Flying clubs and technical colleges want a small racing quadcopter that the pilot flies through a live video view. They order it ready built from a catalogue and share it among learners, so it gets crashed weekly and mended at a bench between flights. It also records each flight on an action camera that the club already owns.

The maker is a three-person model aircraft workshop. It can't pay for moulds, and its cutting machine runs dry with ordinary carbide cutters. Buyers compare prices closely: the aim is 450 euros without action camera, battery or radio handset.

| Need | Target or limit |
|---|---|
| Yearly volume | 300 |
| Racing class | 250; motor diagonal 225 to 275 mm |
| Take-off mass, with battery and action camera | 700 g at most |
| Payload | action camera, 70 g, 24 deep x 59 wide x 41 mm high, looking slightly upward |
| Full thrust that the frame must bear | 4.5 N a rotor |
| Total thrust on a part-used pack (11.1 V) | at least twice the weight |
| Flight time | 4.8 minutes of mixed flying |
| Carrying case, inside, antennas fitted | 360 x 360 x 150 mm high |
| Weather | dry, air up to 45 °C, dust and grass |
| Crash repair | one damaged corner changed with hand tools, no soldering, in 20 minutes |
| Club's battery packs | 11.1 V, 1.5 Ah, 75 x 32 x 24.5 mm, 128 g, XT60 connector |
| Flight controller holes | M3 on a 30.5 mm square |
| Spare motors to fit | M2 on 12 x 16 mm, or M3 on 16 x 19 mm |

## Design

**What the numbers ask**

I budget 600 g at take-off, so hover takes 150 g, or 1.47 N, from each rotor. Twice the weight means 300 g a rotor. The frame must bear more: 4.5 N a rotor on a fresh pack. A flight of 4.8 minutes on 1.5 Ah allows a mean of 18.75 A if the pack is emptied, or 15 A if a fifth stays in it.

**Where the rotors go**

I set the motors 155.5 mm apart fore and aft and 197 mm across, which gives a diagonal of 251 mm. A square of the same diagonal would bring the propeller sweeps to about 25 mm from the centreline, almost over the edge of a 47 mm wide top plate. The wide layout leaves 35 mm.

Six-inch propellers would leave only 3 mm between front and rear sweeps. Five-inch ones leave nearly 29 mm, so I take 5 x 3 inch.

At 3.7 N (375 g) such a disc needs at least 41 W in ideal air. A bought 1806 outrunner of 2,280 rpm/V gives 0.034 N m at 8 A. At 18,500 rpm that is 66 W, so the propeller must reach an efficiency of about 0.62 in static thrust, which is plausible. The motor's peak is 0.047 N m at 11.3 A. It drives the propeller directly on two 2 x 5 x 2.5 bearings, and an E-clip under the base takes the upward pull. Clockwise rotors get left-hand studs and nuts, so drag tightens every nut.

**A frame that breaks in one place**

One large plate with four limbs would have the fewest joints, but one broken limb scraps the whole plate. I use four identical arms, each clamped by four M3 bolts between two lower plates of one outline.

The sheet is the main cost choice. Carbon-epoxy would be about seven times as stiff, but the sheet is dear and wants diamond-coated cutters and wet cutting. Phenolic laminate cuts dry with carbide, insulates chafed wires and lets radio through. I take it, 3 mm thick for the arms and 1.5 mm for the plates, and accept a softer frame. Only the centre plate is glass-epoxy: full thrust puts about 60 MPa into it, where phenolic bears about 50 and glass-epoxy some 300. That sheet costs more, but it too cuts dry with carbide, under dust extraction. Every piece is a flat outline with round inner corners. The slots for the camera plate are 1.7 mm wide, so they need a 1.5 mm cutter. Edges are sanded and sealed.

At the arm's outer bolts the lever is 77 mm and the net width 17.6 mm: 4.5 x 77 / (17.6 x 3² / 6) = 13 MPa, which is low: even trebled at a hole's edge, 39 MPa stays under phenolic's 50. Sag is the price. With 7 GPa and a mean width of 20 mm, 4.5 x 77³ / (3 x 7,000 x 45) = 2.2 mm. With some 27 g at the tip the arm rings near 44 Hz, and the flight controller's tuning must stay clear of that.

**The belly**

Speed controllers on the arms would sit in cooling wash, but also in the grass, and each broken arm could take one with it. I put them between the lower plates, two in the nose and two in the tail, with the distribution board in the middle. An arm then carries its motor, its propeller and three phase wires.

The plates stand 10 mm apart. The keyed MR30 connector on its tape alone takes 0.5 + 3.2 + 5.2 = 8.9 mm, and the phase wires bend up a little higher. A printed ASA ring closes the gap. Plastic would creep under bolts tightened to 0.8 N m, so sixteen aluminium sleeves, 7 mm long, stand on the arms and carry the clamp. At 300 a year a printed ring needs no mould.

The belly gets little air. I allow 1.4 W for each controller at full throttle, 5.6 W in all. Phenolic spreads heat poorly, so soft thermal pads lead it into a 0.5 mm aluminium sheet bonded to the bottom plate. Over about 5,400 mm², at an assumed 40 W/m²K, the plate's underside rises 5.6 / (0.0054 x 40) = 26 K on average, and the laminate's own thickness adds some 5 K. A polycarbonate film keeps the distribution board's solder tails off that metal.

**The deck and the roof**

A 33 mm square board camera for the pilot's view sets the upper bay: eight 35 mm standoffs. Its plate stands in slots in both plates, and a rubber strip presses it down. The flight controller sits on 8 mm spacers on the 30.5 mm pattern, the receiver ahead of it, and the video transmitter hangs under the rear of the top plate.

The battery could hang below, but the craft stands on 3 mm bolt heads. Legs for a 24.5 mm pack and its pad would lift everything by some 25 mm, to about 152 mm, and the case allows 150. The pack goes on top, on hook-and-loop with a strap, and can be shifted to trim the balance. Ahead of it a printed wedge tilts the action camera up 9 degrees.

The wedge also holds the receiver's two antenna tubes. Upright, a 95 mm tube would reach about 156 mm. Laid back to 43 and 39 degrees above level, the higher tip is at about 127 mm.

**Current and wires**

Four motors at 8 A and the small loads make 33 A. That passes an XT60 pair, 14 AWG leads and a 50 A fuse on the distribution board. A fresh pack gives about 32 x 4.5 / 3.7 + 1 = 40 A, still under the fuse. Pulling the XT60 is the off switch. A tie behind the belly's wall takes a tug on the leads before the solder does. Phase wires run along the arms in braid, with 2 mm bullet connectors under it. An eight-wire loom rises through the centre plate's window to the flight controller.

**Building and mending**

All leads are soldered on the bench. Motors go on their arms. The bottom plate takes spreader, guard and distribution board, then bolts and arms, then controllers and their plugs. The belly ring drops on, the sleeves go over the bolts with epoxy, and the centre plate closes the stack. Flight controller, receiver, camera plate, top plate and wedge follow, and the propellers go on last.

To change an arm, I cut the yellow band at its motor end, push back the braid, part three bullets and draw four bolts. The ring's mouth is parallel and 25.5 mm wide, so the arm slides out while the sleeves stay glued in place.

**Check against the brief**

- Class: met, 251 mm in a range of 225 to 275.
- Mass: met on the 600 g budget against 700: pack, camera and bought units make about 390 g, leaving 310 for the rest; to be weighed.
- Payload: drawn to fit; the wedge and strap take the 70 g camera, but the strap covers its power and shutter buttons and must be narrowed and moved.
- Full thrust of 4.5 N: missed on my estimate. The arms hold at 13 MPa. So does the centre plate: even if its stress rose from 60 MPa in step with its stiffness, 60 x 24 / 7 = 206 MPa stays below the 300 that glass-epoxy bears once. Its fatigue and the phenolic bottom plate's stress are still to be worked out. The thin bridges over the belly's wire gates are the weak spot. In PETG under a phenolic plate they would see 31 to 34 MPa, against 35 for a short time and 17 for good, and ASA at the belly's heat bears less than those 35. Before release the bridges must become thicker, by an amount to be worked out for ASA at that heat under the stiffer plate, which makes the ring taller and its sleeves and bolts longer. They must also outlast the arm: as drawn, an upward blow would break them first. The model doesn't have this yet. A load test comes before any sale.
- Thrust to weight: 4 x 375 / 600 = 2.5 by calculation; to be tested on a stand.
- Flight time: to be tested against the 15 A mean; at 18.75 A the pack would end flat, which ruins its cells and can set them alight on the next charge, so the flight controller's buzzer must be set before release to sound while a fifth is left.
- Case: met, about 324 x 300 x 127 mm with propellers turned any way, in 360 x 360 x 150.
- 45 °C air: to be tested. The spreader's mean of about 76 °C is a steady figure, and a pack lasts only 164 s at full throttle, but PETG would soften near 70 °C. The ring is therefore printed in ASA, which softens near 100 °C but warps more on the printer.
- Dust and grass: to be tested; the motors are open to grit.
- Repair: no soldering, met, as I sell spare motors with their bullet plugs on; tool room at the lock nuts and the 20 minutes to be tested. Each repair costs a band, and shrinking on a new one takes hot air, which is no hand tool: a reusable tie must replace it.
- Battery, flight controller and both motor patterns: met; the pack is drawn at full size, the board's holes at 30.5 mm, and the arm's slots span radii of 5.8 to 8.8 mm for M2 and 7.6 to 9.6 mm for M3.
- Volume of 300: no moulds needed; the hours for six a week are to be worked out.
- Price: not costed against the 450 euros; parts and labour must be priced before release. Phenolic sheet, repeated outlines, printed shapes and bought motors serve it. The glass-epoxy centre plate adds to it.

Other points stay open. The balance point lies an estimated 5 mm ahead of the rotors' centre, and levelling it with the pack alone would take 5 x 600 / 128 = 23 mm aft, which would bring the pack's tapered front end under the strap. I accept a partial trim, with the front motors working a little harder. The sleeves keep the clamp off the print but press on the phenolic arms with about 1,330 N on 7.9 mm², some 170 MPa, so creep there is to be tested and the bolts checked after the first flights. Landings wear the bolt heads, whose key sockets every repair needs, so the bottom plate must get feet over 3 mm high. No firmware has run on the boards yet. Before any sale the motors must be shown, with the propellers off, to stay still when the pack is plugged in and to stop on disarming and on a lost signal. The 600 mW video transmitter needs a licence in many countries: buyers must be asked, and those without one need a weaker unit.

design.py (build123d, millimetres) builds the pieces and their assembly, and ends with product, the parts list, where each made piece names the folder of its shop programs. Its other words: bodies: what moves as one, the first standing still; joins: how the copies of a body hold; joints: a tree, each at 0 in the pose drawn; cables: drawn only; order: each copy with the way it comes from, and how far; show: about six seconds of the product at work; yearly: how many are made in a year; spec: the ratings, loads, sizes and flows of such a product; drives: what moves each axis; tools: tool points with their payload; balances: it walks, flies, swims or balances. Part 1 of 3:

FILE: design.py
"""250-class FPV racing quadcopter on an H frame. X forward, Y left, Z up; the origin lies on the floor amid the four motors."""

import math

from build123d import *


# ---------------------------------------------------------------- frame
PLATE_T, ARM_T, BELLY_H, STANDOFF_L = 1.5, 3, 10, 35
M1_6, M2, M3, M5, M12 = 1.6, 2, 3, 5, 12
PITCH = {M1_6: 0.35, M2: 0.4, M3: 0.5, M5: 0.8, M12: 0.5}  # M12 x 0.5: the mount of board camera lenses
M1_6_CLEAR, M2_CLEAR, M3_FIT, M3_CLEAR = 1.8, 2.2, 3.2, 3.4
CAP_HEAD = {M1_6: (3, 1.6, 1.5), M2: (3.8, 2, 1.5), M3: (5.5, 3, 2.5)}  # ISO 4762: across, high, key
Z_BOTTOM = CAP_HEAD[M3][1]  # the craft stands on the heads of its arm bolts
Z_BELLY = Z_BOTTOM + PLATE_T
Z_ARM = Z_BELLY + ARM_T
Z_CENTRE = Z_BELLY + BELLY_H
Z_DECK = Z_CENTRE + PLATE_T
Z_TOP = Z_DECK + STANDOFF_L
Z_ROOF = Z_TOP + PLATE_T

ARM_ROOT, ARM_ANGLE, ARM_REACH = (49.7, 21.5), 70, 82  # middle of the four bolts; from there to the motor
BOLT_ALONG, BOLT_ACROSS = 10, 12.3
END_POST, MID_POST = (81.7, 15.9), (30, 17)
STACK = 30.5  # standard flight controller pattern
TAB_X, TAB_Y, TAB_W, TAB_PLAY = 76.6, 9.7, 8, 0.2
TAB_SLOT_L, RELIEF_R = 9.4, 0.8  # the slots' round ends clear the tabs' corners; reliefs at the tabs' roots let the shoulders seat
CAM_PLATE_H = STANDOFF_L - TAB_PLAY  # over its shoulders
WINDOW_R = 1.5

# Outlines: x, y, corner radius
LOWER_QUARTER = [(92, 0, 20), (88, 23.5, 4), (66.7, 25.7, 10), (42.5, 36, 3), (28.4, 25.5, 3)]
LOWER_WINDOWS = [(0, 17, 30), (28.5, 18, 9.6), (47.2, 9.3, 16), (64.2, 15.5, 9.2)]  # x, length, width
LOWER_SLOTS = [(0, 19.4, 15.5, 2), (28.5, 9.9, 19.5, 2.5), (64, 10.4, 14, 2)]  # x, y, length, width
TOP_QUARTER = [(93, 0, 20), (90, 20.3, 5), (35, 23.7, 100)]
TOP_WINDOW = (25.7, 11, 22.6)
TOP_SLOTS = [(0, 13.5, 29.5, 3), (-55, 13.5, 29, 3), (52.6, 10.6, 15, 2.4)]
BONE_PITCH, BONE_L, BONE_SHOULDER, BONE_W, BONE_WAIST = 51, 32, 11, 9.4, 4.8
DAMPER_X, DAMPER_Y, DAMPER_D = (38.5, 67), 10.6, 6
TAIL_HOLE_X = -85.4
ARM_HALF = [(-15, 0, 8), (-12.5, 7, 8), (-3, 12.5, 3), (68.5, 8, 2), (74, 12.7, 6), (90, 12.5, 10), (97, 6.5, 6), (99, 0, 8)]
LEG_HOLES, PAD_HOLE_D = (53, 60), 6.5
M2_SLOT, M3_SLOT = (5.8, 8.8), (7.6, 9.6)  # radii of the slots' ends: the 12 x 16 and 16 x 19 motor patterns
CAM_PLATE_W, CAM_WINDOW = 38, [(0, 13, 3), (14.5, 9, 2)]
CAM_HOLES, CAM_SLOT_R, CAM_SLOT_L, CAM_SLOT_W = 28, 19.3, 4.4, 2.6  # board camera pattern
CAM_PAD, CAM_PAD_SQUEEZE = (4, 10, 2), 0.4  # rubber that presses the camera plate down on its shoulders
STANDOFF_D, EDGE = 5, 0.3
STANDOFF_THREAD, STANDOFF_DRILL = 7.5, 9.5

BELLY_WALL, BELLY_INSET, RIB_W, RIB_L, ARM_PLAY = 2.1, 0.2, 6, 26, 0.25
BOLT_SLEEVE_D, BOLT_SLEEVE_PLAY, BOSS_D = 4.5, 0.2, 6.8  # metal sleeves carry the arm bolts' squeeze, and the print none of it
WIRE_GATE_H, LEAD_GATE_W, LEAD_GATE_H, WALL_END_Y = 4.4, 8.4, 7.2, 33.4

# ---------------------------------------------------------------- camera wedge and antennas
WEDGE_X, WEDGE_W, WEDGE_T, WEDGE_R = (25.5, 85.5), 41, 2, 4
CAMERA_FOOT, CAMERA_TILT = (69.5, 7.4), 9  # the action camera's lower front edge: x, and height over the top plate
RAMP_X, RAMP_CREST, RAMP_NOSE, RAMP_NOSE_H = 42, 70.5, 74.5, 5
TONGUE_W, WASHER = 24, (6, M3_FIT, 0.5)  # the raised middle of the nose; ISO 7092 M3: outside, bore, thickness
STRAP_W, STRAP_T, STRAP_PLAY, CAMERA_STRAP_Y, SHARP = 20, 1.2, 0.5, -5, 0.05  # SHARP: the inner radius of a strap at an edge
TUNNEL_H, STRAP_SLOT, SLOT_UNDER, HEAD_ROOM = 1.6, 2.4, 0.1, 6.4
WEDGE_NOTCH = (6, 22)
SOCKET_Y, SOCKET_Z = 25, 9  # the floors of the antenna sockets
SOCKETS = {1: (27.5, 43, 131), -1: (25, 39, 162)}  # left and right: x, degrees up, and degrees round from +X
SOCKET_D, SOCKET_DEPTH, SOCKET_TAIL, SOCKET_WAY, SOCKET_FOOT_D = 7, 6.5, 19, 2, 10
TUBE_D, TUBE_WALL, TUBE_L, TUBE_PLAY = 3.2, 0.6, 95, 0.2

# ---------------------------------------------------------------- 1806 motor, bought complete and balanced: z from the underside of its base
MOTOR_D, BASE_H, BASE_WEB, BASE_CHAMFER, BASE_RIM_D = 23, 5.4, 2.8, 1, 20.6
MOTOR_HOLES = (12, 16)  # the 12 x 16 motor pattern
BASE_WINDOW = (7.6, 4.6, 3.6)  # radius of its inner end, width, height
WIRE_CHANNEL = 5.6
SEAT_D, TUBE_BORE, TUBE_TOP = 8.6, 4.2, 14
BEARING_D, BEARING_W, SHAFT_D = 5, 2.5, 2  # bearing MR52ZZ
INNER_RING_D, RING_GAP, SHIM_BORE, SHIM_T = 3, 0.1, 2.05, 0.3
STATOR_D, STATOR_H, STATOR_Z, STATOR_BORE, YOKE_D = 18, 6, 6.4, 7, 9.4
TEETH, TOOTH_W, TIP_T, TIP_GAP, COIL_END = 12, 1.3, 0.7, 1.2, 1.3
POLES, MAGNET_W, MAGNET_T, COMB_H = 14, 3.4, 1.4, 1.5  # the comb on the cover spaces the magnets
RING_Z, RING_H, RING_BORE = 6.2, 7.4, 21.4
SPIGOT_Z, SPIGOT_BORE = STATOR_Z + STATOR_H, 19.4
COVER_UNDER = TUBE_TOP + SHIM_T
COVER_RIM, COVER_TOP, COVER_CONE_D = 15.2, 17.2, 20.4
SPOKES, SPOKE_W, SPOKE_SLOT, SPOKE_SLOT_L, VENT_R, VENT_CORNER = 3, 4.6, 1.6, 3.4, (5.6, 9.6), 1.3
SHAFT_Z, CLIP_GROOVE, CLIP_GROOVE_W, CLIP_D, CLIP_T = (-2, 19), 1.5, 0.5, 4, 0.4  # DIN 6799 1.5
FLANGE_D, FLANGE_H = 13.4, 3.4
STUD_L, STUD_THREAD, STUD_CHAMFER, PILOT_DEPTH, PILOT_PLAY = 12.5, 7, 0.6, 2.4, 0.04
ADAPTER_PCD, ADAPTER_SINK_D, ADAPTER_SINK = 8.8, 3.2, 1.8
NUT_D, NUT_FLANGE, NUT_BODY_D, NUT_H, NUT_TIP_R = 10.4, 1.4, 9, 13.4, 2.3
NUT_THREAD, NUT_DRILL, TOMMY_D, TOMMY_Z = 7.4, 8.7, 2.1, 9

# ---------------------------------------------------------------- 5 x 3 inch propeller, bought: z from the middle of its hub
PROP_PITCH, HUB_D, HUB_H, HUB_BORE, DRAFT = 76.2, 11.5, 6.5, 5.05, 1
HUB_POCKET_R, HUB_POCKET_DEPTH, HUB_RIB = (3.5, 4.7), 4.2, 1.4
BLADE_EDGE, BLADE_STEEPEST = 0.4, 27
AEROFOIL = [(0, 0), (0.3, 0.65), (0.65, 1), (0.88, 0.68), (1, 0)]  # share of the chord from the trailing edge, and of the thickness
BLADE = [(3.5, 7.5, 0, 2.4), (8, 9.4, 0.2, 2.3), (14, 12.2, 0.5, 2.1), (22, 14.4, 0.7, 1.8), (31, 14.8, 0.6, 1.6), (40, 13.8, 0.2, 1.4),
         (49, 11.8, -0.4, 1.2), (56, 9.6, -1, 1.1), (61, 7.2, -1.5, 1), (63.3, 4.2, -1.9, 0.9)]  # radius, width in plan, lead of its middle, thickness
Z_ADAPTER = COVER_TOP
Z_PROP = Z_ADAPTER + FLANGE_H + HUB_H / 2
Z_NUT = Z_PROP + HUB_H / 2

BELL_TURN = 10  # the spokes against the blades
# name, side along X and Y, hand (1: anticlockwise from above), blades' angle as drawn
ROTORS = [("front left", 1, 1, -1, 125), ("front right", 1, -1, 1, 45), ("rear right", -1, -1, -1, 90), ("rear left", -1, 1, 1, 172)]

# ---------------------------------------------------------------- boards and bought units
BOARD, BOARD_T, BOARD_R = 36, 1.6, 2.5
FC_LIFT, STACK_SPACER_D = 8, 6
PDB_LIFT, GUARD = 1.5, (BOARD, 43, 0.5)  # the guard shuts the openings under the battery's pads
ESC_L, ESC_W, ESC_T, ESC_R, ESC_AT = 25, 14, 1.2, 1, (74, 7.6)  # in the belly's nose and tail
ESC_POWER_PAD, ESC_PHASE_PAD, ESC_PHASE_PITCH = (-10.3, 3.6), 10.3, 4.4
PDB_PAD_X, PDB_PAD_Y, PDB_PAD_PITCH, PDB_LEAD_PAD = 14.4, 6.5, 3.2, (2.9, -13.5)
LEAD_HOLE, ESC_WIRE_HOLE, PHASE_HOLE, SIGNAL_HOLE = 2.3, 1.3, 1.2, 0.7  # for the stripped cores, which are soldered in on the bench
LOOM_SOCKET, VIDEO_SOCKET, RX_SOCKET_Y, SOCKET_INSET = (-6, 1), (-6, 11), 0, 0.7
SH_PITCH, SH_HEIGHT, SH_LENGTH, SH_OFFSET, SH_NOSE, SH_GRIP = 1, 2.9, 4.25, 0.45, (1.3, 1.2), (2.2, 2)  # JST-SH; nose and grip: thickness, length
SH_GRIP_FIT = 0.02  # a plug holds by friction
ESC_PARTS, SHRINK_T, SHRINK_GRIP, ESC_SLEEVE_L = 1.5, 0.3, 0.15, 16
THERMAL_PAD = ((ESC_L - ESC_SLEEVE_L) / 2, ESC_W, 2.5)  # under each bare end of a speed controller: leads its heat into the spreader and insulates its solder joints
SPREADER_QUARTER = [(89, 0, 10), (85.5, 21, 2), (63.5, 22.5, 1.5), (61, 13, 4), (52.5, 6.5, 4), (43, 6.5, 4), (37.5, 11.5, 4), (35.5, 22.5, 1.5)]  # between the belly's wall and the arms' roots
SPREADER_T, ESC_TAPE_T = 0.5, 0.5
MODULE_TAPE, TAPE_T, VTX_TAPE_T = (30, 19), 1, 5  # the thick tape leaves a spanner room round the antenna's nut
MR30, MR30_PITCH, MR30_PIN_D, MR30_SHROUD = (11.5, 5.2), 3.5, 2, 0.7  # keyed connector for a speed controller's supply and signal
MR30_SOCKET_L, MR30_NOSE, MR30_PLUG_L, MR30_X = 8, 5.5, 13, 32
MR30_TAPE = (MR30_SOCKET_L, 2 * PDB_PAD_Y + MR30[0], 3.2)  # holds two sockets just above the arms' roots
Z_SPREADER = Z_BELLY + SPREADER_T  # its top
Z_MR30 = Z_SPREADER + MR30_TAPE[2] + MR30[1] / 2
Z_PDB = Z_SPREADER + GUARD[2] + PDB_LIFT
Z_FC = Z_DECK + FC_LIFT
Z_ESC = Z_SPREADER + ESC_TAPE_T + SHRINK_T + ESC_PARTS
RECEIVER, RECEIVER_X = (34, 21, 6.5), 41
VTX, VTX_X, SMA_D, SMA_L, SMA_NUT = (34, 22, 7.5), -54, 6.35, 14, (8, 8)  # SMA: 1/4-36
VTX_SOCKETS = {2: 5, 3: -5}  # JST-SH for the feed and for the camera: ways, and y
SADDLE_L, SADDLE_LIP, SADDLE_GROOVE, SADDLE_PLAY = 5, 1, 1, 0.1  # between the SMA socket and the top plate
Z_SMA = Z_TOP - VTX_TAPE_T - VTX[2] / 2
STALK = [(0, 0), (-7, 1.6), (-19, 9.5), (-31, 21.5), (-42, 33.5), (-53, 44)]  # x, z from the back of the SMA nut
STALK_D, STALK_SLEEVE_D, STALK_SLEEVES, STALK_LEAN = 2.6, 3.6, ((0, 0.3), (0.85, 1)), 12  # the sleeves as shares of its length
LOBE_R, LOBE_WIRE, LOBES, LEAF_HUB, LEAF_TURN, LOBE_Z = 15, 0.9, 3, (2.4, 10), 55, 7
CAM_BOARD, CAM_BOARD_T, CAM_DEPTH, CAM_SOCKET, CAM_SOCKET_AT = 33, 1.2, 10.5, (4, 9, 5), (13.5, 4)
LENS_D, LENS_L, LENS_HOLDER = 14, 7, 5
TIE_W, NARROW_TIE_W, TIE_T, TIE_HEAD = 2, 1.6, 0.9, (4.2, 4.2, 3.8)
ACTION, FACE_T, ACTION_R = (24, 59, 41), 1.5, 2.5
ACTION_LENS, ACTION_LENS_D, ACTION_LENS_FOOT, ACTION_LENS_L = (16.7, 27.8), 19, 23, 5.2
DIMPLE_PITCH, DIMPLE_D, DIMPLE_DEPTH = 3, 2.4, 0.4  # the grip pattern of the case
SCREEN, SCREEN_Y, BUTTON_Y, POWER_Z, SHUTTER_R, POWER_R, SUNK = (44, 32), -2, -18, 28, (4.8, 6), (4.6, 5.2), 0.6
ROCKER, ROCKER_KEY, ROCKER_AT = (6.4, 26, 2.5), (4.4, 11, 1.8), (-15, 19.5)
PORTS, PORT_DEPTH = [(-14, 29, 3, 7.6), (-14, 18.5, 3, 6.6), (-19, 22, 1.4, 12)], 4  # micro USB, micro HDMI, card: x, z, width, height
PORT_BAY, PORT_BAY_AT = (10.5, 23, 2), (-16, 24)
BATTERY, BATTERY_X, BATTERY_R, BATTERY_TAPER = (75, 32, 24.5), -13.5, 3.5, (4, 6)
GAUGE, GAUGE_X, GAUGE_DEPTH = (27, 11), -19, 0.6  # the charge gauge on the pack's left side
PAD, PAD_X = (84, 28, 3), -27.5
BATTERY_STRAP_X, BUCKLE_Y, BUCKLE, CAMERA_BUCKLE_Z, TAIL_DROP = -2, -10, (26, 10.5, 2.4), 30, 17
XT60, XT60_CORNER, XT60_PINS, XT60_PIN_D, XT60_SHROUD = (15.6, 8.2, 16), 2.6, 7.2, 3.5, 0.8
BOOT, BOOT_WALL = [(-6, 11.5, 6), (-12, 8.6, 5)], 0.5  # z, width, height
SLEEVE_PINCH = 0.35  # of the braid's root in the belly's gate, a side
SLEEVE_ROOT, SLEEVE_END = (BOLT_ACROSS - RIB_W + 2 * SLEEVE_PINCH, WIRE_GATE_H - SHRINK_T), (8.2, 3.6)  # width and height of the braid
SLEEVE_ALONG, SLEEVE_BULGE = (7, 17, 47, 57), [(20, 7.2, 4.1), (27, 11, 4), (38, 11.4, 3.9), (44, 9, 3.7)]  # along the arm, width, height
SLEEVE_R, ROOT_BAND_X, BAND_MOUTH = 1.6, 12, (69.5, 7, 4.8)
POWER_WIRE, ESC_WIRE, PHASE_WIRE, BALANCE_WIRE, SIGNAL_WIRE = 3.5, 2, 1.6, 1.3, 0.8  # 14, 18, 20, 22 and 28 AWG
LEAD_SLEEVE_Y, LEAD_SLEEVE_L, LEAD_MARK_L, PACK_SLEEVE_L, PACK_SLEEVE_GAP = -19.5, 13, 4, 10, 1
Z_LEAD = Z_PDB + BOARD_T + POWER_WIRE / 2
PHASE_JOINT_X, PHASE_PLUG_D, PHASE_PIN, PHASE_CUP, PHASE_SOCKET_L, PHASE_PLUG_PITCH = 36.5, 2.8, (2, 6), 5, 11, 3.2  # 2 mm bullet connectors under the braid
Z_PHASE, PHASE_BEND = Z_ARM + 2.2, 3 * PHASE_WIRE
RED, BLACK_WIRE, YELLOW, ORANGE, GREY = "#f04a32 rubber", "black rubber", "#d8d22a rubber", "#f08a3c rubber", "grey rubber"
LOOM = (YELLOW, ORANGE, YELLOW, ORANGE, GREY, RED, BLACK_WIRE, BLACK_WIRE)  # four motors, battery sense, 5 V, two grounds

MIN_Z = (Align.CENTER, Align.CENTER, Align.MIN)
MAX_Z = (Align.CENTER, Align.CENTER, Align.MAX)


# ================================================================ helpers
def polar(r, degrees):
    return r * math.cos(math.radians(degrees)), r * math.sin(math.radians(degrees))


def four(x, y):
    """A place and its mirror images."""
    return sorted({(sx * x, sy * y) for sx in (1, -1) for sy in (1, -1)}, reverse=True)


def both_sides(half):
    """Corners of an outline that is symmetric about X."""
    return half + [(x, -y, r) for x, y, r in reversed(half) if y]


def both_ends(quarter):
    """Corners of an outline that is symmetric about X and Y."""
    return both_sides(quarter + [(-x, y, r) for x, y, r in reversed(quarter) if x])


def outline(corners):
    """A polygon with a radius at each corner."""
    with BuildSketch() as sketch:
        Polygon(*[c[:2] for c in corners], align=None)
        for x, y, r in corners:
            if r:
                fillet(sketch.vertices().sort_by_distance((x, y, 0))[0], r)
    return sketch.sketch


def half_section(points):
    """The half section (r, z) of a turned piece, ready to revolve about Z."""
    with BuildSketch(Plane.XZ) as sketch:
        Polygon(*points, align=None)
    return sketch.sketch


def aimed(origin, axis, across):
    """Z along axis, and X as near to across as can be."""
    z = Vector(axis).normalized()
    return Plane(origin, x_dir=Vector(across) - z * Vector(across).dot(z), z_dir=z).location


def arm_place(sx, sy, z=0):
    return Location((sx * ARM_ROOT[0], sy * ARM_ROOT[1], z), sy * (90 - sx * (90 - ARM_ANGLE)))


def at(place, x, y, z=0):
    """A point of a placed piece, in the frame that the piece is placed in."""
    return tuple(round(v, 3) for v in (place * Location((x, y, z))).position)


ARMS = [arm_place(sx, sy) for _, sx, sy, _, _ in ROTORS]
ROOT_HOLES = four(BOLT_ALONG / 2, BOLT_ACROSS / 2)
ARM_BOLTS = [at(arm, *hole)[:2] for arm in ARMS for hole in ROOT_HOLES]
POSTS = four(*END_POST) + four(*MID_POST)
STACK_HOLES = four(STACK / 2, STACK / 2)
BASE_HOLES = four(MOTOR_HOLES[0] / 2, 0) + four(0, MOTOR_HOLES[1] / 2)
ADAPTER_HOLES = [polar(ADAPTER_PCD / 2, k * 360 / SPOKES) for k in range(SPOKES)]
WEDGE_SCREWS = [p for p in POSTS if p[0] > 0]
TIE_HALF = TAB_Y - (TAB_W + TAB_PLAY) / 2  # the transmitter's tie bears on the inner ends of the rear tab slots


# ================================================================ frame
def make_lower_plate():
    """Bottom plate and centre plate."""
    with BuildPart() as plate:
        extrude(outline(both_ends(LOWER_QUARTER)), PLATE_T, dir=(0, 0, 1))
        with BuildSketch():
            for x, length, width in LOWER_WINDOWS:
                with Locations(*four(x, 0)):
                    RectangleRounded(length, width, WINDOW_R)
            for x, y, length, width in LOWER_SLOTS:
                with Locations(*four(x, y)):
                    SlotOverall(length, width)
            with Locations(*four(TAB_X, TAB_Y)):
                SlotOverall(TAB_SLOT_L, PLATE_T + TAB_PLAY, rotation=90)
            with Locations(*ARM_BOLTS, *POSTS, *STACK_HOLES):
                Circle(M3_FIT / 2)
        extrude(amount=PLATE_T, dir=(0, 0, 1), mode=Mode.SUBTRACT)
    return plate.part


def make_centre_plate():
    """The bottom plate's outline, cut from glass-epoxy"""
    return make_lower_plate()


def bone():
    """A lightening window with pointed ends and a waist."""
    with BuildSketch() as sketch:
        with BuildLine():
            for s in (1, -1):
                Polyline((s * BONE_SHOULDER, -s * BONE_W / 2), (s * BONE_L / 2, 0), (s * BONE_SHOULDER, s * BONE_W / 2))
                ThreePointArc((s * BONE_SHOULDER, s * BONE_W / 2), (0, s * BONE_WAIST / 2), (-s * BONE_SHOULDER, s * BONE_W / 2))
        make_face()
        fillet(sketch.vertices(), WINDOW_R)
    return sketch.sketch


def make_top_plate():
    with BuildPart() as plate:
        extrude(outline(both_ends(TOP_QUARTER)), PLATE_T, dir=(0, 0, 1))
        with BuildSketch():
            with GridLocations(BONE_PITCH, 0, 3, 1):
                add(bone())
            with Locations(*four(TOP_WINDOW[0], 0)):
                RectangleRounded(*TOP_WINDOW[1:], WINDOW_R)
            for x, y, length, width in TOP_SLOTS:
                with Locations((x, y), (x, -y)):
                    SlotOverall(length, width)
            with Locations(*four(TAB_X, TAB_Y)):
                SlotOverall(TAB_SLOT_L, PLATE_T + TAB_PLAY, rotation=90)
            with Locations(*[(x, s * DAMPER_Y) for x in DAMPER_X for s in (1, -1)]):
                Circle(DAMPER_D / 2)
            with Locations(*POSTS, (TAIL_HOLE_X, 0)):
                Circle(M3_FIT / 2)
        extrude(amount=PLATE_T, dir=(0, 0, 1), mode=Mode.SUBTRACT)
    return plate.part


def make_arm():
    with BuildPart() as arm:
        extrude(outline(both_sides(ARM_HALF)), ARM_T, dir=(0, 0, 1))
        with BuildSketch():
            with Locations(*ROOT_HOLES, *[(x, 0) for x in LEG_HOLES]):
                Circle(M3_FIT / 2)
            with Locations((ARM_REACH, 0)):
                Circle(PAD_HOLE_D / 2)
                for (inner, outer), width, start in ((M2_SLOT, M2_CLEAR, 0), (M3_SLOT, M3_FIT, 45)):
                    with PolarLocations((inner + outer) / 2, 4, start):
                        SlotCenterToCenter(outer - inner, width)
        extrude(amount=ARM_T, mode=Mode.SUBTRACT)
    return arm.part


def make_camera_plate():
    """Lies flat: X across the craft, Y upright."""
    shoulder, notch = CAM_PLATE_H / 2, CAM_PAD[2] - CAM_PAD_SQUEEZE - TAB_PLAY
    aside = polar(RELIEF_R, 45)[0]
    reach = TAB_W / 2 + aside
    with BuildPart() as plate:
        with BuildSketch():
            RectangleRounded(CAM_PLATE_W, CAM_PLATE_H, WINDOW_R)
            with Locations(*four(TAB_Y, shoulder + PLATE_T / 2)):
                Rectangle(TAB_W, PLATE_T)
            with Locations((0, shoulder)):
                RectangleRounded(2 * TAB_Y - TAB_W, 2 * notch, RELIEF_R, mode=Mode.SUBTRACT)  # seat of the rubber pad
            with Locations(*four(TAB_Y + reach, shoulder + aside), *[(s * (TAB_Y - reach), -shoulder - aside) for s in (1, -1)]):
                Circle(RELIEF_R, mode=Mode.SUBTRACT)
            add(outline([(y, x, r) for x, y, r in both_ends([(y, x, r) for x, y, r in CAM_WINDOW])]), mode=Mode.SUBTRACT)
            with PolarLocations(CAM_SLOT_R, 4, 45):
                SlotOverall(CAM_SLOT_L, CAM_SLOT_W, mode=Mode.SUBTRACT)
        extrude(amount=PLATE_T, dir=(0, 0, 1))
    return plate.part


def drill_end(d, start, end):
    """Half section of a drill's run-on and its 118 degree point."""
    return [(d / 2, start), (d / 2, end), (0, end + d / 2 / math.tan(math.radians(59)))]


def tapped_hole(d, thread, drill):
    """Half section of a blind tapped hole that rises from z = 0."""
    return [(0, 0), (d / 2, 0), (d / 2, thread), *drill_end(d - PITCH[d], thread, drill)]


def make_standoff():
    with BuildPart() as post:
        Cylinder(STANDOFF_D / 2, STANDOFF_L, align=MIN_Z)
        chamfer(post.edges().filter_by(GeomType.CIRCLE), EDGE)
        hole = tapped_hole(M3, STANDOFF_THREAD, STANDOFF_DRILL)
        revolve(half_section(hole), mode=Mode.SUBTRACT)
        revolve(half_section([(r, STANDOFF_L - z) for r, z in hole]), mode=Mode.SUBTRACT)
    return post.part


def make_belly_spacer():
    """A wall that follows the lower plates, with a saddle over each arm. The arm slides out of it once its four bolts are drawn."""
    root_x, root_y, _ = max(ARM_HALF[:3], key=lambda corner: corner[1])
    with BuildSketch() as skin:
        offset(outline(both_ends(LOWER_QUARTER)), -BELLY_INSET)
    with BuildPart() as belly:
        with BuildSketch():
            add(skin.sketch)
            offset(amount=-BELLY_WALL, mode=Mode.SUBTRACT)
            with Locations(*ARMS), Locations(*[((RIB_L - RIB_W - BOLT_ALONG) / 2, s * BOLT_ACROSS / 2) for s in (1, -1)]):
                SlotOverall(RIB_L, RIB_W)  # ribs that hold the bolts' sleeves
            add(skin.sketch, mode=Mode.INTERSECT)
        extrude(amount=BELLY_H, dir=(0, 0, 1))
        with BuildSketch(*[Plane(arm * Plane.YZ.location) for arm in ARMS]):
            RectangleRounded(BOLT_ACROSS - RIB_W, 2 * (ARM_T + WIRE_GATE_H), SLEEVE_R)  # way out for the motor wires
        extrude(amount=RIB_L, mode=Mode.SUBTRACT)
        with Locations(*ARM_BOLTS):
            Cylinder(BOSS_D / 2, BELLY_H, align=MIN_Z)
        with BuildSketch():
            with Locations(*ARMS):
                add(offset(outline(both_sides(ARM_HALF)), ARM_PLAY, mode=Mode.PRIVATE))
                with Locations((root_x, 0)):
                    Rectangle(RIB_L, 2 * (root_y + ARM_PLAY), align=(Align.MIN, Align.CENTER))  # the mouth is as wide as the arm's root
            with Locations((0, WALL_END_Y)), Locations((0, 0), (0, -2 * WALL_END_Y - RIB_W)):
                Rectangle(2 * LOWER_QUARTER[0][0], RIB_W, align=(Align.CENTER, Align.MIN))  # blunts the wall where it meets an arm
        extrude(amount=ARM_T + ARM_PLAY, dir=(0, 0, 1), mode=Mode.SUBTRACT)
        with BuildSketch(Plane.XZ):
            with Locations((0, BELLY_H)):
                RectangleRounded(LEAD_GATE_W, 2 * LEAD_GATE_H, WINDOW_R)  # way out for the battery lead
        extrude(amount=BOARD, mode=Mode.SUBTRACT)
        with Locations(*ARM_BOLTS):
            Cylinder((BOLT_SLEEVE_D + BOLT_SLEEVE_PLAY) / 2, BELLY_H, align=MIN_Z, mode=Mode.SUBTRACT)
    return belly.part


def make_board_guard():
    """Insulating film between the heat spreader and the distribution board"""
    with BuildPart() as guard:
        with BuildSketch():
            RectangleRounded(*GUARD[:2], BOARD_R)
            with Locations(*STACK_HOLES):
                Circle(M3_FIT / 2, mode=Mode.SUBTRACT)
        extrude(amount=GUARD[2])
    return guard.part


def make_heat_spreader():
    """Spreads the speed controllers' heat over the bottom plate, whose middle windows and holes it leaves open"""
    with BuildPart() as spreader:
        extrude(outline(both_ends(SPREADER_QUARTER)), SPREADER_T, dir=(0, 0, 1))
        with BuildSketch():
            for x, length, width in LOWER_WINDOWS[:2]:
                with Locations(*four(x, 0)):
                    RectangleRounded(length, width, WINDOW_R)
            with Locations(*POSTS, *STACK_HOLES):
                Circle(M3_FIT / 2)
        extrude(amount=SPREADER_T, dir=(0, 0, 1), mode=Mode.SUBTRACT)
    return spreader.part


def make_transmitter_saddle():
    """The tie draws the SMA socket into its seat. X across the craft, Y up from the socket's axis"""
    half, top = TIE_HALF + SADDLE_GROOVE, Z_TOP - Z_SMA
    with BuildPart() as saddle:
        with BuildSketch():
            with Locations((0, top)):
                Rectangle(2 * half, top - SADDLE_LIP, align=(Align.CENTER, Align.MAX))
            with Locations((0, -SADDLE_PLAY)):
                Circle(SMA_D / 2 + SADDLE_PLAY, mode=Mode.SUBTRACT)
        extrude(amount=SADDLE_L / 2, both=True)
        with Locations(*four(half, 0)):
            Box(2 * SADDLE_GROOVE, 2 * top, NARROW_TIE_W + 2 * TAB_PLAY, mode=Mode.SUBTRACT)
    return saddle.part


def socket_plane(side):
    """The floor of an antenna socket, in the wedge's frame; its normal is the tube's axis."""
    x, angle, sweep = SOCKETS[side]
    level, rise = polar(1, angle)
    return Plane((x, side * SOCKET_Y, SOCKET_Z), z_dir=(*polar(level, side * sweep), rise))


ON_RAMP = Location((CAMERA_FOOT[0], 0, CAMERA_FOOT[1]), (0, -CAMERA_TILT, 0))  # the action camera, in the wedge's frame
CAMERA_HEEL = at(ON_RAMP, -ACTION[0], 0, 0)[0]


def make_camera_wedge():
    """Ramp for the action camera, with a tunnel for its strap and two antenna sockets."""
    ramp = lambda x: (x, CAMERA_FOOT[1] + (x - CAMERA_FOOT[0]) * math.tan(math.radians(CAMERA_TILT)))
    strap_room = STRAP_W + 2 * STRAP_PLAY
    slots = CAMERA_HEEL - STRAP_SLOT / 2 + SLOT_UNDER, CAMERA_FOOT[0] + STRAP_SLOT / 2 - SLOT_UNDER
    with BuildPart() as wedge:
        with BuildSketch():
            with Locations((sum(WEDGE_X) / 2, 0)):
                RectangleRounded(WEDGE_X[1] - WEDGE_X[0], WEDGE_W, WEDGE_R)
            with Locations((WEDGE_X[0], 0)):
                RectangleRounded(2 * WEDGE_NOTCH[0], WEDGE_NOTCH[1], WINDOW_R, mode=Mode.SUBTRACT)
            with Locations(*[at(p.location, 0, 0, (WEDGE_T - SOCKET_Z) / p.z_dir.Z)[:2] for p in map(socket_plane, SOCKETS)]):
                Circle(SOCKET_FOOT_D / 2)
        extrude(amount=WEDGE_T)
        with BuildSketch(Plane.XZ):
            Polygon((RAMP_X, 0), (RAMP_NOSE, 0), (RAMP_NOSE, RAMP_NOSE_H), ramp(RAMP_CREST), ramp(RAMP_X), align=None)
        extrude(amount=WEDGE_W / 2, both=True)
        with BuildSketch(Plane.XZ):
            add(outline([(RAMP_CREST, 0, 0), (WEDGE_X[1], 0, 0), (WEDGE_X[1], ramp(RAMP_CREST)[1], WEDGE_R), (*ramp(RAMP_CREST), 0)]))
        extrude(amount=TONGUE_W / 2, both=True)
        for side in SOCKETS:
            with Locations(socket_plane(side).offset(-SOCKET_TAIL).location):
                Cylinder(SOCKET_D / 2, SOCKET_DEPTH + SOCKET_TAIL, align=MIN_Z)
        split(bisect_by=Plane.XY)
        for side, (x, *_) in SOCKETS.items():
            with Locations(socket_plane(side).location):
                Cylinder((TUBE_D + TUBE_PLAY) / 2, SOCKET_DEPTH, align=MIN_Z, mode=Mode.SUBTRACT)
            with Locations((x, side * SOCKET_Y)):
                Cylinder(SOCKET_WAY / 2, SOCKET_Z + SOCKET_WAY / 2, align=MIN_Z, mode=Mode.SUBTRACT)  # for the antenna wire
        with Locations((sum(slots) / 2, CAMERA_STRAP_Y)):
            Box(slots[1] - slots[0], strap_room, TUNNEL_H, align=MIN_Z, mode=Mode.SUBTRACT)
        with Locations(*[(x, CAMERA_STRAP_Y) for x in slots]):
            Box(STRAP_SLOT, strap_room, 2 * CAMERA_FOOT[1], align=MIN_Z, mode=Mode.SUBTRACT)
        with Locations(*WEDGE_SCREWS):
            Cylinder(M3_CLEAR / 2, WEDGE_T, align=MIN_Z, mode=Mode.SUBTRACT)
        with Locations(*[(*p, WEDGE_T) for p in WEDGE_SCREWS]):
            Cylinder(HEAD_ROOM / 2, CAMERA_FOOT[1], align=MIN_Z, mode=Mode.SUBTRACT)  # room for the screws' heads
    return wedge.part


def make_antenna_tube():
    with BuildPart() as tube:
        Cylinder(TUBE_D / 2, TUBE_L, align=MIN_Z)
        Hole(TUBE_D / 2 - TUBE_WALL)
    return tube.part


# ================================================================ motor
def make_motor_base():
    r, tube, seat, bore = MOTOR_D / 2, STATOR_BORE / 2, BEARING_D / 2, TUBE_BORE / 2
    outside = [(tube - EDGE, TUBE_TOP), (tube, TUBE_TOP - EDGE), (tube, STATOR_Z), (SEAT_D / 2, STATOR_Z), (SEAT_D / 2, BASE_H),
               (r - EDGE, BASE_H), (r, BASE_H - EDGE), (r, BASE_CHAMFER), (r - BASE_CHAMFER, 0)]
    inside = [(seat, 0), (seat, BEARING_W), (bore, BEARING_W), (bore, TUBE_TOP - BEARING_W), (seat, TUBE_TOP - BEARING_W), (seat, TUBE_TOP)]
    inner, width, height = BASE_WINDOW
    with BuildPart() as base:
        revolve(half_section(outside + inside))
        with BuildSketch(Plane.XY.offset(BASE_WEB)):
            Circle(BASE_RIM_D / 2)
            Rectangle(MOTOR_D, WIRE_CHANNEL, align=(Align.MAX, Align.CENTER))
            Circle(SEAT_D / 2, mode=Mode.SUBTRACT)
        extrude(amount=BASE_H - BASE_WEB, mode=Mode.SUBTRACT)
        with BuildSketch(), PolarLocations(r, 4, 45):
            SlotCenterToCenter(2 * (r - inner), width)
        extrude(amount=height, mode=Mode.SUBTRACT)
        with Locations(*BASE_HOLES):
            Cylinder(M2 / 2, BASE_WEB, align=MIN_Z, mode=Mode.SUBTRACT)
    return base.part


def make_stator_core():
    with BuildPart() as core:
        with BuildSketch():
            Circle(STATOR_D / 2)
            Circle(STATOR_D / 2 - TIP_T, mode=Mode.SUBTRACT)
            with PolarLocations(STATOR_D / 2, TEETH, 180 / TEETH):
                Rectangle(4 * TIP_T, TIP_GAP, mode=Mode.SUBTRACT)
            with PolarLocations((STATOR_D - TIP_T) / 4, TEETH):
                Rectangle((STATOR_D - TIP_T) / 2, TOOTH_W)
            Circle(YOKE_D / 2)
            Circle(STATOR_BORE / 2, mode=Mode.SUBTRACT)
        extrude(amount=STATOR_H)
        chamfer(core.edges().filter_by(GeomType.CIRCLE).group_by(SortBy.RADIUS)[0], EDGE)
    return core.part


def make_stator_winding():
    """Twelve coils and the ring of wires that links them."""
    inner, outer = YOKE_D / 2 + 0.1, STATOR_D / 2 - TIP_T - 0.3
    with BuildPart() as coil:
        for r, end in ((inner, COIL_END - 0.4), (outer, COIL_END)):
            with BuildSketch(Plane.YZ.offset(r)), Locations((0, STATOR_H / 2)):
                RectangleRounded(2 * r * math.tan(math.pi / TEETH) - 0.3, STATOR_H + 2 * end, 1)
        loft()
        Box(STATOR_D, TOOTH_W, STATOR_H, align=MIN_Z, mode=Mode.SUBTRACT)
    with BuildPart() as winding:
        with PolarLocations(0, TEETH):
            add(coil.part)
        with BuildSketch(Plane.XY.offset(-COIL_END - 0.3)):
            Circle(inner + 1.6)
            Circle(inner + 0.4, mode=Mode.SUBTRACT)
        extrude(amount=1)
    return winding.part


def make_ring(outside, bore, height):
    with BuildPart() as ring:
        Cylinder(outside / 2, height, align=MIN_Z)
        Hole(bore / 2)
    return ring.part


def make_bearing_ring(outside, bore):
    with BuildPart() as ring:
        add(make_ring(outside, bore, BEARING_W))
        chamfer(ring.edges().filter_by(GeomType.CIRCLE), 0.1)
    return ring.part


def make_magnet():
    with BuildPart() as magnet:
        with BuildSketch():
            Circle(RING_BORE / 2)
            Circle(RING_BORE / 2 - MAGNET_T, mode=Mode.SUBTRACT)
            Rectangle(RING_BORE, MAGNET_W, align=(Align.MIN, Align.CENTER), mode=Mode.INTERSECT)
        extrude(amount=STATOR_H)
    return magnet.part


def cover_vents():
    """Three windows, and a slot that parts each spoke in two."""
    with BuildSketch() as sketch:
        Circle(VENT_R[1])
        Circle(VENT_R[0], mode=Mode.SUBTRACT)
        with PolarLocations(MOTOR_D / 4, SPOKES):
            Rectangle(MOTOR_D / 2, SPOKE_W, mode=Mode.SUBTRACT)
        fillet(sketch.vertices(), VENT_CORNER)
        with PolarLocations(VENT_R[1] - SPOKE_SLOT_L / 2, SPOKES):
            SlotOverall(SPOKE_SLOT_L, SPOKE_SLOT)
    return sketch.sketch


def make_rotor_cover():
    r, spigot, bore, ring_top = MOTOR_D / 2, RING_BORE / 2, SHAFT_D / 2, RING_Z + RING_H
    with BuildPart() as cover:
        revolve(half_section([(bore, COVER_UNDER), (SPIGOT_BORE / 2, COVER_UNDER), (SPIGOT_BORE / 2, SPIGOT_Z), (spigot, SPIGOT_Z),
                              (spigot, ring_top), (r, ring_top), (r, COVER_RIM - EDGE), (r - EDGE, COVER_RIM), (COVER_CONE_D / 2, COVER_RIM),
                              (FLANGE_D / 2, COVER_TOP), (bore, COVER_TOP)]))
        with BuildSketch(Plane.XY.offset(SPIGOT_Z)):
            Circle(spigot)
            Circle(SPIGOT_BORE / 2, mode=Mode.SUBTRACT)
            with PolarLocations(spigot, POLES):
                Rectangle(4 * MAGNET_T, MAGNET_W, mode=Mode.SUBTRACT)
        extrude(amount=-COMB_H)
        extrude(cover_vents(), COVER_TOP, mode=Mode.SUBTRACT)
        with Locations(*ADAPTER_HOLES):
            Cylinder(M1_6 / 2, COVER_TOP, align=MIN_Z, mode=Mode.SUBTRACT)
    return cover.part


def make_shaft():
    with BuildPart() as shaft:
        with Locations((0, 0, SHAFT_Z[0])):
            Cylinder(SHAFT_D / 2, SHAFT_Z[1] - SHAFT_Z[0], align=MIN_Z)
        chamfer(shaft.edges().filter_by(GeomType.CIRCLE), EDGE)
        with BuildSketch(Plane.XY.offset(-SHIM_T)):
            Circle(SHAFT_D)
            Circle(CLIP_GROOVE / 2, mode=Mode.SUBTRACT)
        extrude(amount=-CLIP_GROOVE_W, mode=Mode.SUBTRACT)
    return shaft.part


def make_clip():
    with BuildPart() as clip:
        with BuildSketch():
            Circle(CLIP_D / 2)
            Circle(CLIP_GROOVE / 2, mode=Mode.SUBTRACT)
            Polygon((0, CLIP_GROOVE * 0.42), (0, -CLIP_GROOVE * 0.42), (CLIP_D / 2, -CLIP_GROOVE / 2), (CLIP_D / 2, CLIP_GROOVE / 2), align=None, mode=Mode.SUBTRACT)
        extrude(amount=CLIP_T)
    return clip.part


def make_prop_adapter():
    """The stud is M5, for propellers of 5 mm bore; the motor's shaft centres the flange."""
    top, stud, r, pilot = FLANGE_H + STUD_L, M5 / 2, FLANGE_D / 2, (SHAFT_D + PILOT_PLAY) / 2
    with BuildPart() as adapter:
        revolve(half_section([(0, top), (stud - STUD_CHAMFER, top), (stud, top - STUD_CHAMFER), (stud, FLANGE_H), (r - EDGE, FLANGE_H), (r, FLANGE_H - EDGE), (r, 0),
                              (pilot + EDGE, 0), (pilot, EDGE), (pilot, PILOT_DEPTH), (0, PILOT_DEPTH)]))
        with Locations(*[(*p, FLANGE_H) for p in ADAPTER_HOLES]):
            CounterBoreHole(M1_6_CLEAR / 2, ADAPTER_SINK_D / 2, ADAPTER_SINK, FLANGE_H)
    return adapter.part


def nut_nose():
    """The bullet's flank and tip, as two arcs that run into each other: (r, z) of start, blend and tip, and the flank's radius."""
    r, rise = NUT_BODY_D / 2, NUT_H - NUT_TIP_R - NUT_FLANGE
    flank = (r * r + rise * rise - NUT_TIP_R ** 2) / (2 * (r - NUT_TIP_R))
    k = NUT_TIP_R / (flank - NUT_TIP_R)
    return (r, NUT_FLANGE), (k * (flank - r), NUT_H - NUT_TIP_R + k * rise), (0, NUT_H), flank


def make_bullet_nut():
    start, blend, tip, flank = nut_nose()
    with BuildPart() as nut:
        with BuildSketch(Plane.XZ):
            with BuildLine():
                Polyline(tip, (0, 0), (NUT_D / 2, 0), (NUT_D / 2, NUT_FLANGE), start)
                RadiusArc(start, blend, -flank)
                RadiusArc(blend, tip, -NUT_TIP_R)
            make_face()
        revolve()
        revolve(half_section(tapped_hole(M5, NUT_THREAD, NUT_DRILL)), mode=Mode.SUBTRACT)
        with Locations(Location((0, 0, TOMMY_Z), (90, 0, 0))):
            Cylinder(TOMMY_D / 2, NUT_D, mode=Mode.SUBTRACT)  # for a tommy bar
    return nut.part


# ================================================================ propeller
def blade_chord(radius, width, lead):
    """(y, z) of the middles of the trailing and the leading edge of an anticlockwise blade along +X."""
    slope = min(PROP_PITCH / (2 * math.pi * radius), math.tan(math.radians(BLADE_STEEPEST)))
    return (lead - width / 2, -slope * width / 2), (lead + width / 2, slope * width / 2)


def blade_section(radius, width, lead, thickness, hand):
    """A flat-bottomed aerofoil with a land on both edges."""
    (y0, z0), (y1, z1) = blade_chord(radius, width, lead)
    point = lambda t, up: (hand * (y0 + t * (y1 - y0)), z0 + t * (z1 - z0) + up)
    back = [point(t, BLADE_EDGE / 2 + share * (thickness - BLADE_EDGE)) for t, share in AEROFOIL]
    with BuildSketch(Plane.YZ.offset(radius)) as sketch:
        with BuildLine():
            Spline(*back)
            Polyline(back[-1], point(1, -BLADE_EDGE / 2), point(0, -BLADE_EDGE / 2), back[0])
        make_face()
    return sketch.sketch


def make_propeller(hand):
    """The blades' roots stay within the hub's height, so that the nut seats on the whole face."""
    lean = HUB_H / 2 * math.tan(math.radians(DRAFT))
    with BuildPart() as blade:
        loft([blade_section(*row, hand) for row in BLADE])
    with BuildPart() as prop:
        revolve(half_section([(HUB_BORE / 2, EDGE - HUB_H / 2), (HUB_BORE / 2 + EDGE, -HUB_H / 2), (HUB_D / 2 - lean, -HUB_H / 2), (HUB_D / 2, 0), (HUB_D / 2 - lean, HUB_H / 2), (HUB_BORE / 2, HUB_H / 2)]))
        with PolarLocations(0, 2):
            add(blade.part)
        with BuildSketch(Plane.XY.offset(-HUB_H / 2)):
            Circle(HUB_POCKET_R[1])
            Circle(HUB_POCKET_R[0], mode=Mode.SUBTRACT)
            with PolarLocations(0, 2, 45, 180):
                Rectangle(HUB_D, HUB_RIB, mode=Mode.SUBTRACT)
        extrude(amount=HUB_POCKET_DEPTH, taper=DRAFT / 2, mode=Mode.SUBTRACT)
    return prop.part


# ================================================================ boards
def pdb_pad(sx, sy, lane):
    """Lane 1 is a speed controller's plus, 0 its signal, -1 its minus."""
    return sx * PDB_PAD_X, sy * PDB_PAD_Y + sx * lane * PDB_PAD_PITCH


def make_stack_board():
    with BuildPart() as board:
        with BuildSketch():
            RectangleRounded(BOARD, BOARD, BOARD_R)
            with Locations(*STACK_HOLES):
                Circle(M3_FIT / 2, mode=Mode.SUBTRACT)
        extrude(amount=BOARD_T)
    return board.part


def make_distribution_board():
    with BuildPart() as board:
        add(make_stack_board())
        with Locations(*[(s * PDB_LEAD_PAD[0], PDB_LEAD_PAD[1]) for s in (1, -1)]):
            Hole(LEAD_HOLE / 2)
        for lane, hole in ((1, ESC_WIRE_HOLE), (0, SIGNAL_HOLE), (-1, ESC_WIRE_HOLE)):
            with Locations(*[pdb_pad(sx, sy, lane) for sx, sy in four(1, 1)]):
                Hole(hole / 2)
    return board.part


def make_flight_controller():
    return make_stack_board()


def make_speed_controller():
    with BuildPart() as board:
        with BuildSketch():
            RectangleRounded(ESC_L, ESC_W, ESC_R)
            with Locations((ESC_POWER_PAD[0], 0)):
                Circle(SIGNAL_HOLE / 2, mode=Mode.SUBTRACT)
                with GridLocations(0, 2 * ESC_POWER_PAD[1], 1, 2):
                    Circle(ESC_WIRE_HOLE / 2, mode=Mode.SUBTRACT)
            with Locations((ESC_PHASE_PAD, 0)), GridLocations(0, ESC_PHASE_PITCH, 1, 3):
                Circle(PHASE_HOLE / 2, mode=Mode.SUBTRACT)
        extrude(amount=ESC_T)
    return board.part


def make_esc_sleeve():
    """Heat-shrink tube round a speed controller, in the board's frame."""
    with BuildPart() as sleeve:
        with BuildSketch(Plane.YZ), Locations((0, ESC_T / 2)):
            RectangleRounded(ESC_W + 2 * SHRINK_T, ESC_T + 2 * (ESC_PARTS + SHRINK_T), 0.5 + SHRINK_T)
            RectangleRounded(ESC_W - 2 * SHRINK_GRIP, ESC_T + 2 * ESC_PARTS, 0.5, mode=Mode.SUBTRACT)
        extrude(amount=ESC_SLEEVE_L / 2, both=True)
    return sleeve.part


# ================================================================ standard parts
def make_cap_screw(d, length):
    across, high, key = CAP_HEAD[d]
    with BuildPart() as screw:
        revolve(half_section([(0, -length), (0.38 * d, -length), (d / 2, 0.12 * d - length), (d / 2, 0), (across / 2, 0), (across / 2, 0.9 * high), (across / 2 - 0.1 * high, high), (0, high)]))
        with BuildSketch(Plane.XY.offset(high)):
            RegularPolygon(key / 2, 6, major_radius=False)
        extrude(amount=-0.55 * high, mode=Mode.SUBTRACT)
    return screw.part

def make_round_head_screw(length, across, rim, high, flat):
    with BuildPart() as screw:
        with BuildSketch(Plane.XZ):
            with BuildLine():
                Polyline((flat / 2, high), (0, high), (0, -length), (0.38 * M3, -length), (M3 / 2, 0.12 * M3 - length), (M3 / 2, 0), (across / 2, 0), (across / 2, rim))
                RadiusArc((across / 2, rim), (flat / 2, high), -across / 2)
            make_face()
        revolve()
    return screw.part


def make_button_screw(length):
    """ISO 7380 M3."""
    with BuildPart() as screw:
        add(make_round_head_screw(length, 5.7, 0.25, 1.65, 2.5))
        with BuildSketch(Plane.XY.offset(1.65)):
            RegularPolygon(1, 6, major_radius=False)
        extrude(amount=-1, mode=Mode.SUBTRACT)
    return screw.part


def make_pan_screw(length):
    """ISO 7045 M3."""
    with BuildPart() as screw:
        add(make_round_head_screw(length, 5.6, 1, 2.4, 3.2))
        with Locations((0, 0, 2.4)), PolarLocations(0, 2, 0, 180):
            Box(2.8, 0.6, 1.4, align=MAX_Z, mode=Mode.SUBTRACT)
    return screw.part


def make_hexagon(height, collar=0):
    """M3 nut or spacer, 5.5 across flats; a lock nut has a collar."""
    with BuildPart() as nut:
        with BuildSketch():
            RegularPolygon(2.75, 6, major_radius=False)
        extrude(amount=height)
        revolve(half_section([(0, 0), (2.7, 0), (3.3, 0.35), (3.3, height - 0.35), (2.7, height), (0, height)]), mode=Mode.INTERSECT)
        if collar:
            with Locations((0, 0, height)):
                Cylinder(2.6, collar, align=MIN_Z)
            fillet(nut.edges().group_by(Axis.Z)[-1], 0.6)
        Hole(M3 / 2)
    return nut.part


def make_block(size, radius=0):
    """A tape pad or a wrapped module."""
    with BuildPart() as block:
        Box(*size, align=MIN_Z)
        if radius:
            fillet(block.edges(), radius)
    return block.part


# ================================================================ cameras, radios, battery
def dimple_places(half_length, control, control_at):
    """Staggered places on a side of the action camera, as x and the distance from the side's middle; clear of a control of that size."""
    step = DIMPLE_PITCH / 2
    rows, reach = int((ACTION[0] - FACE_T - DIMPLE_D) / step) - 1, int((half_length - ACTION_R - DIMPLE_D / 2) / step)
    places = [(-FACE_T - DIMPLE_D / 2 - (row + 1) * step, k * step) for row in range(rows) for k in range(-reach, reach + 1) if (row + k) % 2]
    return [p for p in places if any(abs(v - middle) > (size + DIMPLE_D) / 2 for v, middle, size in zip(p, control_at, control))]


def make_action_camera():
    """The origin is the middle of the lower front edge; the lens looks along +X."""
    depth, width, height = ACTION
    shutter_at = (FACE_T - depth) / 2, BUTTON_Y
    with BuildPart() as dimple:
        with BuildSketch() as mouth:
            RegularPolygon(DIMPLE_D / 2, 4)
        loft([mouth.face(), Vertex(0, 0, -DIMPLE_DEPTH)])
    grip = [Location((x, y, height)) for x, y in dimple_places(width / 2, (2 * SHUTTER_R[1],) * 2, shutter_at)]
    for side, control, (cx, cz) in ((-1, ROCKER, ROCKER_AT), (1, PORT_BAY, PORT_BAY_AT)):
        grip += [Location((x, side * width / 2, height / 2 + z), (-90 * side, 0, 0)) for x, z in dimple_places(height / 2, control, (cx, cz - height / 2))]
    with BuildPart() as body:
        with BuildSketch(Plane.YZ.offset(-FACE_T)), Locations((0, height / 2)):
            RectangleRounded(width, height, ACTION_R)
        extrude(amount=FACE_T - depth)
        fillet(body.edges().group_by(Axis.X)[0], 1)
        with BuildSketch(Plane.YZ.offset(-depth)), Locations((SCREEN_Y, height / 2)):
            RectangleRounded(*SCREEN, 1)
        extrude(amount=SUNK, mode=Mode.SUBTRACT)
        with BuildSketch(Plane.XY.offset(height)), Locations(shutter_at):
            Circle(SHUTTER_R[1])
            Circle(SHUTTER_R[0], mode=Mode.SUBTRACT)
        extrude(amount=-SUNK, mode=Mode.SUBTRACT)
        with BuildSketch(Plane.XZ.offset(width / 2)), Locations(ROCKER_AT):
            RectangleRounded(*ROCKER)
            with GridLocations(0, ROCKER_KEY[1] + 1, 1, 2):
                RectangleRounded(*ROCKER_KEY, mode=Mode.SUBTRACT)
        extrude(amount=-SUNK, mode=Mode.SUBTRACT)
        with BuildSketch(Plane.XZ.offset(-width / 2)), Locations(PORT_BAY_AT):
            RectangleRounded(*PORT_BAY)
        extrude(amount=SUNK, mode=Mode.SUBTRACT)
        with BuildSketch(Plane.XZ.offset(-width / 2)):
            for x, z, w, h in PORTS:
                with Locations((x, z)):
                    RectangleRounded(w, h, 0.5)
        extrude(amount=PORT_DEPTH, mode=Mode.SUBTRACT)
        with Locations(*grip):
            add(dimple.part, mode=Mode.SUBTRACT)
    return body.part


def make_action_camera_face():
    with BuildPart() as face:
        with BuildSketch(Plane.YZ), Locations((0, ACTION[2] / 2)):
            RectangleRounded(*ACTION[1:], ACTION_R)
        extrude(amount=-FACE_T)
        fillet(face.edges().group_by(Axis.X)[-1], 0.7)
        with BuildSketch(Plane.YZ), Locations((BUTTON_Y, POWER_Z)):
            Circle(POWER_R[1])
            Circle(POWER_R[0], mode=Mode.SUBTRACT)
        extrude(amount=-SUNK, mode=Mode.SUBTRACT)
    return face.part


def make_lens(d, length, foot):
    """A barrel along Z, from its foot's diameter to d, with a sunk, domed front glass."""
    r = d / 2
    with BuildPart() as lens:
        with BuildSketch(Plane.XZ):
            with BuildLine():
                Polyline((0, length - 0.1 * d), (0, 0), (foot / 2, 0), (r, length - 1), (r - 0.8, length), (0.78 * r, length), (0.72 * r, length - 0.08 * d), (0.45 * r, length - 0.17 * d))
                TangentArc((0, length - 0.1 * d), (0.45 * r, length - 0.17 * d), tangent=(1, 0))
            make_face()
        revolve()
    return lens.part


def make_board_camera_lens():
    with BuildPart() as lens:
        add(make_lens(LENS_D, LENS_L, LENS_D))
        Cylinder(M12 / 2, LENS_HOLDER - 1, align=MAX_Z)
    return lens.part


def make_board_camera():
    """Two boards on hollow posts. The origin is the middle of the front board's face; the lens looks along +Z."""
    with BuildPart() as camera:
        for z in (0, CAM_BOARD_T - CAM_DEPTH):
            with Locations((0, 0, z)):
                Box(CAM_BOARD, CAM_BOARD, CAM_BOARD_T, align=MAX_Z)
        with Locations(*four(CAM_HOLES / 2, CAM_HOLES / 2)):
            Cylinder(1.9, CAM_DEPTH, align=MAX_Z)
        Box(20, 20, CAM_DEPTH + 1.5, align=MAX_Z)  # sensor, processor and the connector between the boards
        with Locations(*[(s * 13, y, -CAM_BOARD_T) for s in (1, -1) for y in (-7, 0, 7)]):
            Box(4, 4.5, 4, align=MAX_Z)
        Box(16, 16, LENS_HOLDER, align=MIN_Z)
        Cylinder(M12 / 2, LENS_HOLDER, align=MIN_Z, mode=Mode.SUBTRACT)
        with Locations(*four(CAM_HOLES / 2, CAM_HOLES / 2)):
            Hole(CAM_SLOT_W / 2)
    return camera.part


def band(inside, thickness, width):
    """A closed strap of that width about the XY plane, round an outline."""
    with BuildPart() as strap:
        with BuildSketch():
            add(outline(inside))
            offset(amount=thickness)
            add(outline(inside), mode=Mode.SUBTRACT)
        extrude(amount=width / 2, both=True)
    return strap.part


def make_camera_tie():
    """Through a post of the board camera and a slot of its plate, and back round their edges. X as the craft's, from the camera's face; Y outward from the post."""
    y0, y1, x0 = TIE_T / 2, (CAM_PLATE_W - CAM_HOLES) / 2, -CAM_DEPTH
    with BuildPart() as tie:
        add(band([(PLATE_T, y0, SHARP), (PLATE_T, y1, SHARP), (0, y1, SHARP), (x0, (CAM_BOARD - CAM_HOLES) / 2, SHARP), (x0, y0, SHARP)], TIE_T, TIE_W))
        with Locations((x0 - TIE_HEAD[0] / 2 - 0.1, y1 - 1.6)):
            Box(*TIE_HEAD)
    return tie.part


def make_transmitter():
    """The origin is on the axis of the SMA socket, amid the case."""
    with BuildPart() as vtx:
        Box(*VTX)
        fillet(vtx.edges(), 1)
        with Locations(Location((-VTX[0] / 2, 0, 0), (0, -90, 0))):
            Cylinder(SMA_D / 2, SMA_L, align=MIN_Z)
        for ways, y in VTX_SOCKETS.items():
            with Locations(aimed((VTX[0] / 2, y, 0), (1, 0, 0), (0, 1, 0))):
                Box(*signal_mouth(ways), align=MAX_Z, mode=Mode.SUBTRACT)
    return vtx.part


def make_transmitter_tie():
    """Over the top plate, down through its two rear slots and under the SMA socket. X across the craft, Y up from the plate's underside."""
    x, r, axis = TIE_HALF, SMA_D / 2, Z_SMA - Z_TOP
    with BuildPart() as tie:
        add(band([(x, PLATE_T, SHARP), (-x, PLATE_T, SHARP), (-x, axis - r, r), (x, axis - r, r)], TIE_T, NARROW_TIE_W))
        with Locations((x + TIE_T + TIE_HEAD[0] / 2 - 0.2, axis + SADDLE_LIP - TIE_HEAD[1] / 2 - TAB_PLAY)):
            Box(*TIE_HEAD)
    return tie.part


def stalk_path():
    with BuildLine(Plane.XZ) as path:
        Spline(*STALK, tangents=[(-1, 0), (-1, 0.9)])
    return path.line.edge()


def make_stalk(start, end, d, bore=0):
    """A stretch of the video antenna's coaxial stalk, or a sleeve on it."""
    path = stalk_path().trim(start, end)
    with BuildPart() as stalk:
        with BuildSketch(Plane(path @ 0, z_dir=path % 0)):
            Circle(d / 2)
            if bore:
                Circle(bore / 2, mode=Mode.SUBTRACT)
        sweep(path=path)
    return stalk.part


def make_sma_nut():
    with BuildPart() as nut:
        with BuildSketch(Plane.YZ):
            RegularPolygon(SMA_NUT[0] / 2, 6, major_radius=False)
        extrude(amount=SMA_NUT[1])
        with BuildSketch(Plane.YZ.offset(SMA_NUT[1])):
            Circle(SMA_D / 2)
        extrude(amount=-SMA_NUT[1] / 2, mode=Mode.SUBTRACT)
    return nut.part


def make_cloverleaf():
    """Three wire lobes on a hub, about Z."""
    with BuildPart() as lobe:
        with BuildLine(Plane.XY.rotated((-45, 0, 0))) as path:
            FilletPolyline((1, -1), (0.7 * LOBE_R, -0.7 * LOBE_R), (1.25 * LOBE_R, 0), (0.7 * LOBE_R, 0.7 * LOBE_R), (1, 1), radius=0.42 * LOBE_R)
        wire = path.wire()
        with BuildSketch(Plane(wire @ 0, z_dir=wire % 0)):
            Circle(LOBE_WIRE / 2)
        sweep(path=wire)
    with BuildPart() as leaf:
        Cylinder(*LEAF_HUB, align=MIN_Z)
        with Locations((0, 0, LOBE_Z)), PolarLocations(0, LOBES, LEAF_TURN):
            add(lobe.part)
    return leaf.part


def make_battery():
    with BuildPart() as pack:
        Box(*BATTERY, align=MIN_Z)
        chamfer(pack.edges().group_by(Axis.X)[-1].group_by(Axis.Z)[-1], *BATTERY_TAPER)  # the wrap narrows over the cells' tabs
        fillet(pack.edges(), BATTERY_R)
        with BuildSketch(Plane.XZ.offset(-BATTERY[1] / 2)), Locations((GAUGE_X, BATTERY[2] / 2)):
            SlotOverall(*GAUGE)
            with Locations((GAUGE[1] / 2 - GAUGE[0] / 2, 0)):
                Circle(GAUGE[1] / 4, mode=Mode.SUBTRACT)
        extrude(amount=GAUGE_DEPTH, mode=Mode.SUBTRACT)
    return pack.part


def battery_strap_inside():
    """(z over the top plate's underside, y) round the pack and the top plate."""
    plate, pack, top = TOP_QUARTER[-1][1], BATTERY[1] / 2, PLATE_T + PAD[2] + BATTERY[2]
    reach, rise = plate - pack + BATTERY_R, top - BATTERY_R - PLATE_T
    slope = math.atan2(rise, reach) + math.asin(BATTERY_R / math.hypot(reach, rise))
    return both_sides([(0, plate, SHARP), (PLATE_T, plate, SHARP), (top, pack - BATTERY_R + BATTERY_R * math.tan(slope / 2), BATTERY_R)])


def make_battery_strap():
    return band([(y, z, r) for z, y, r in battery_strap_inside()], STRAP_T, STRAP_W)
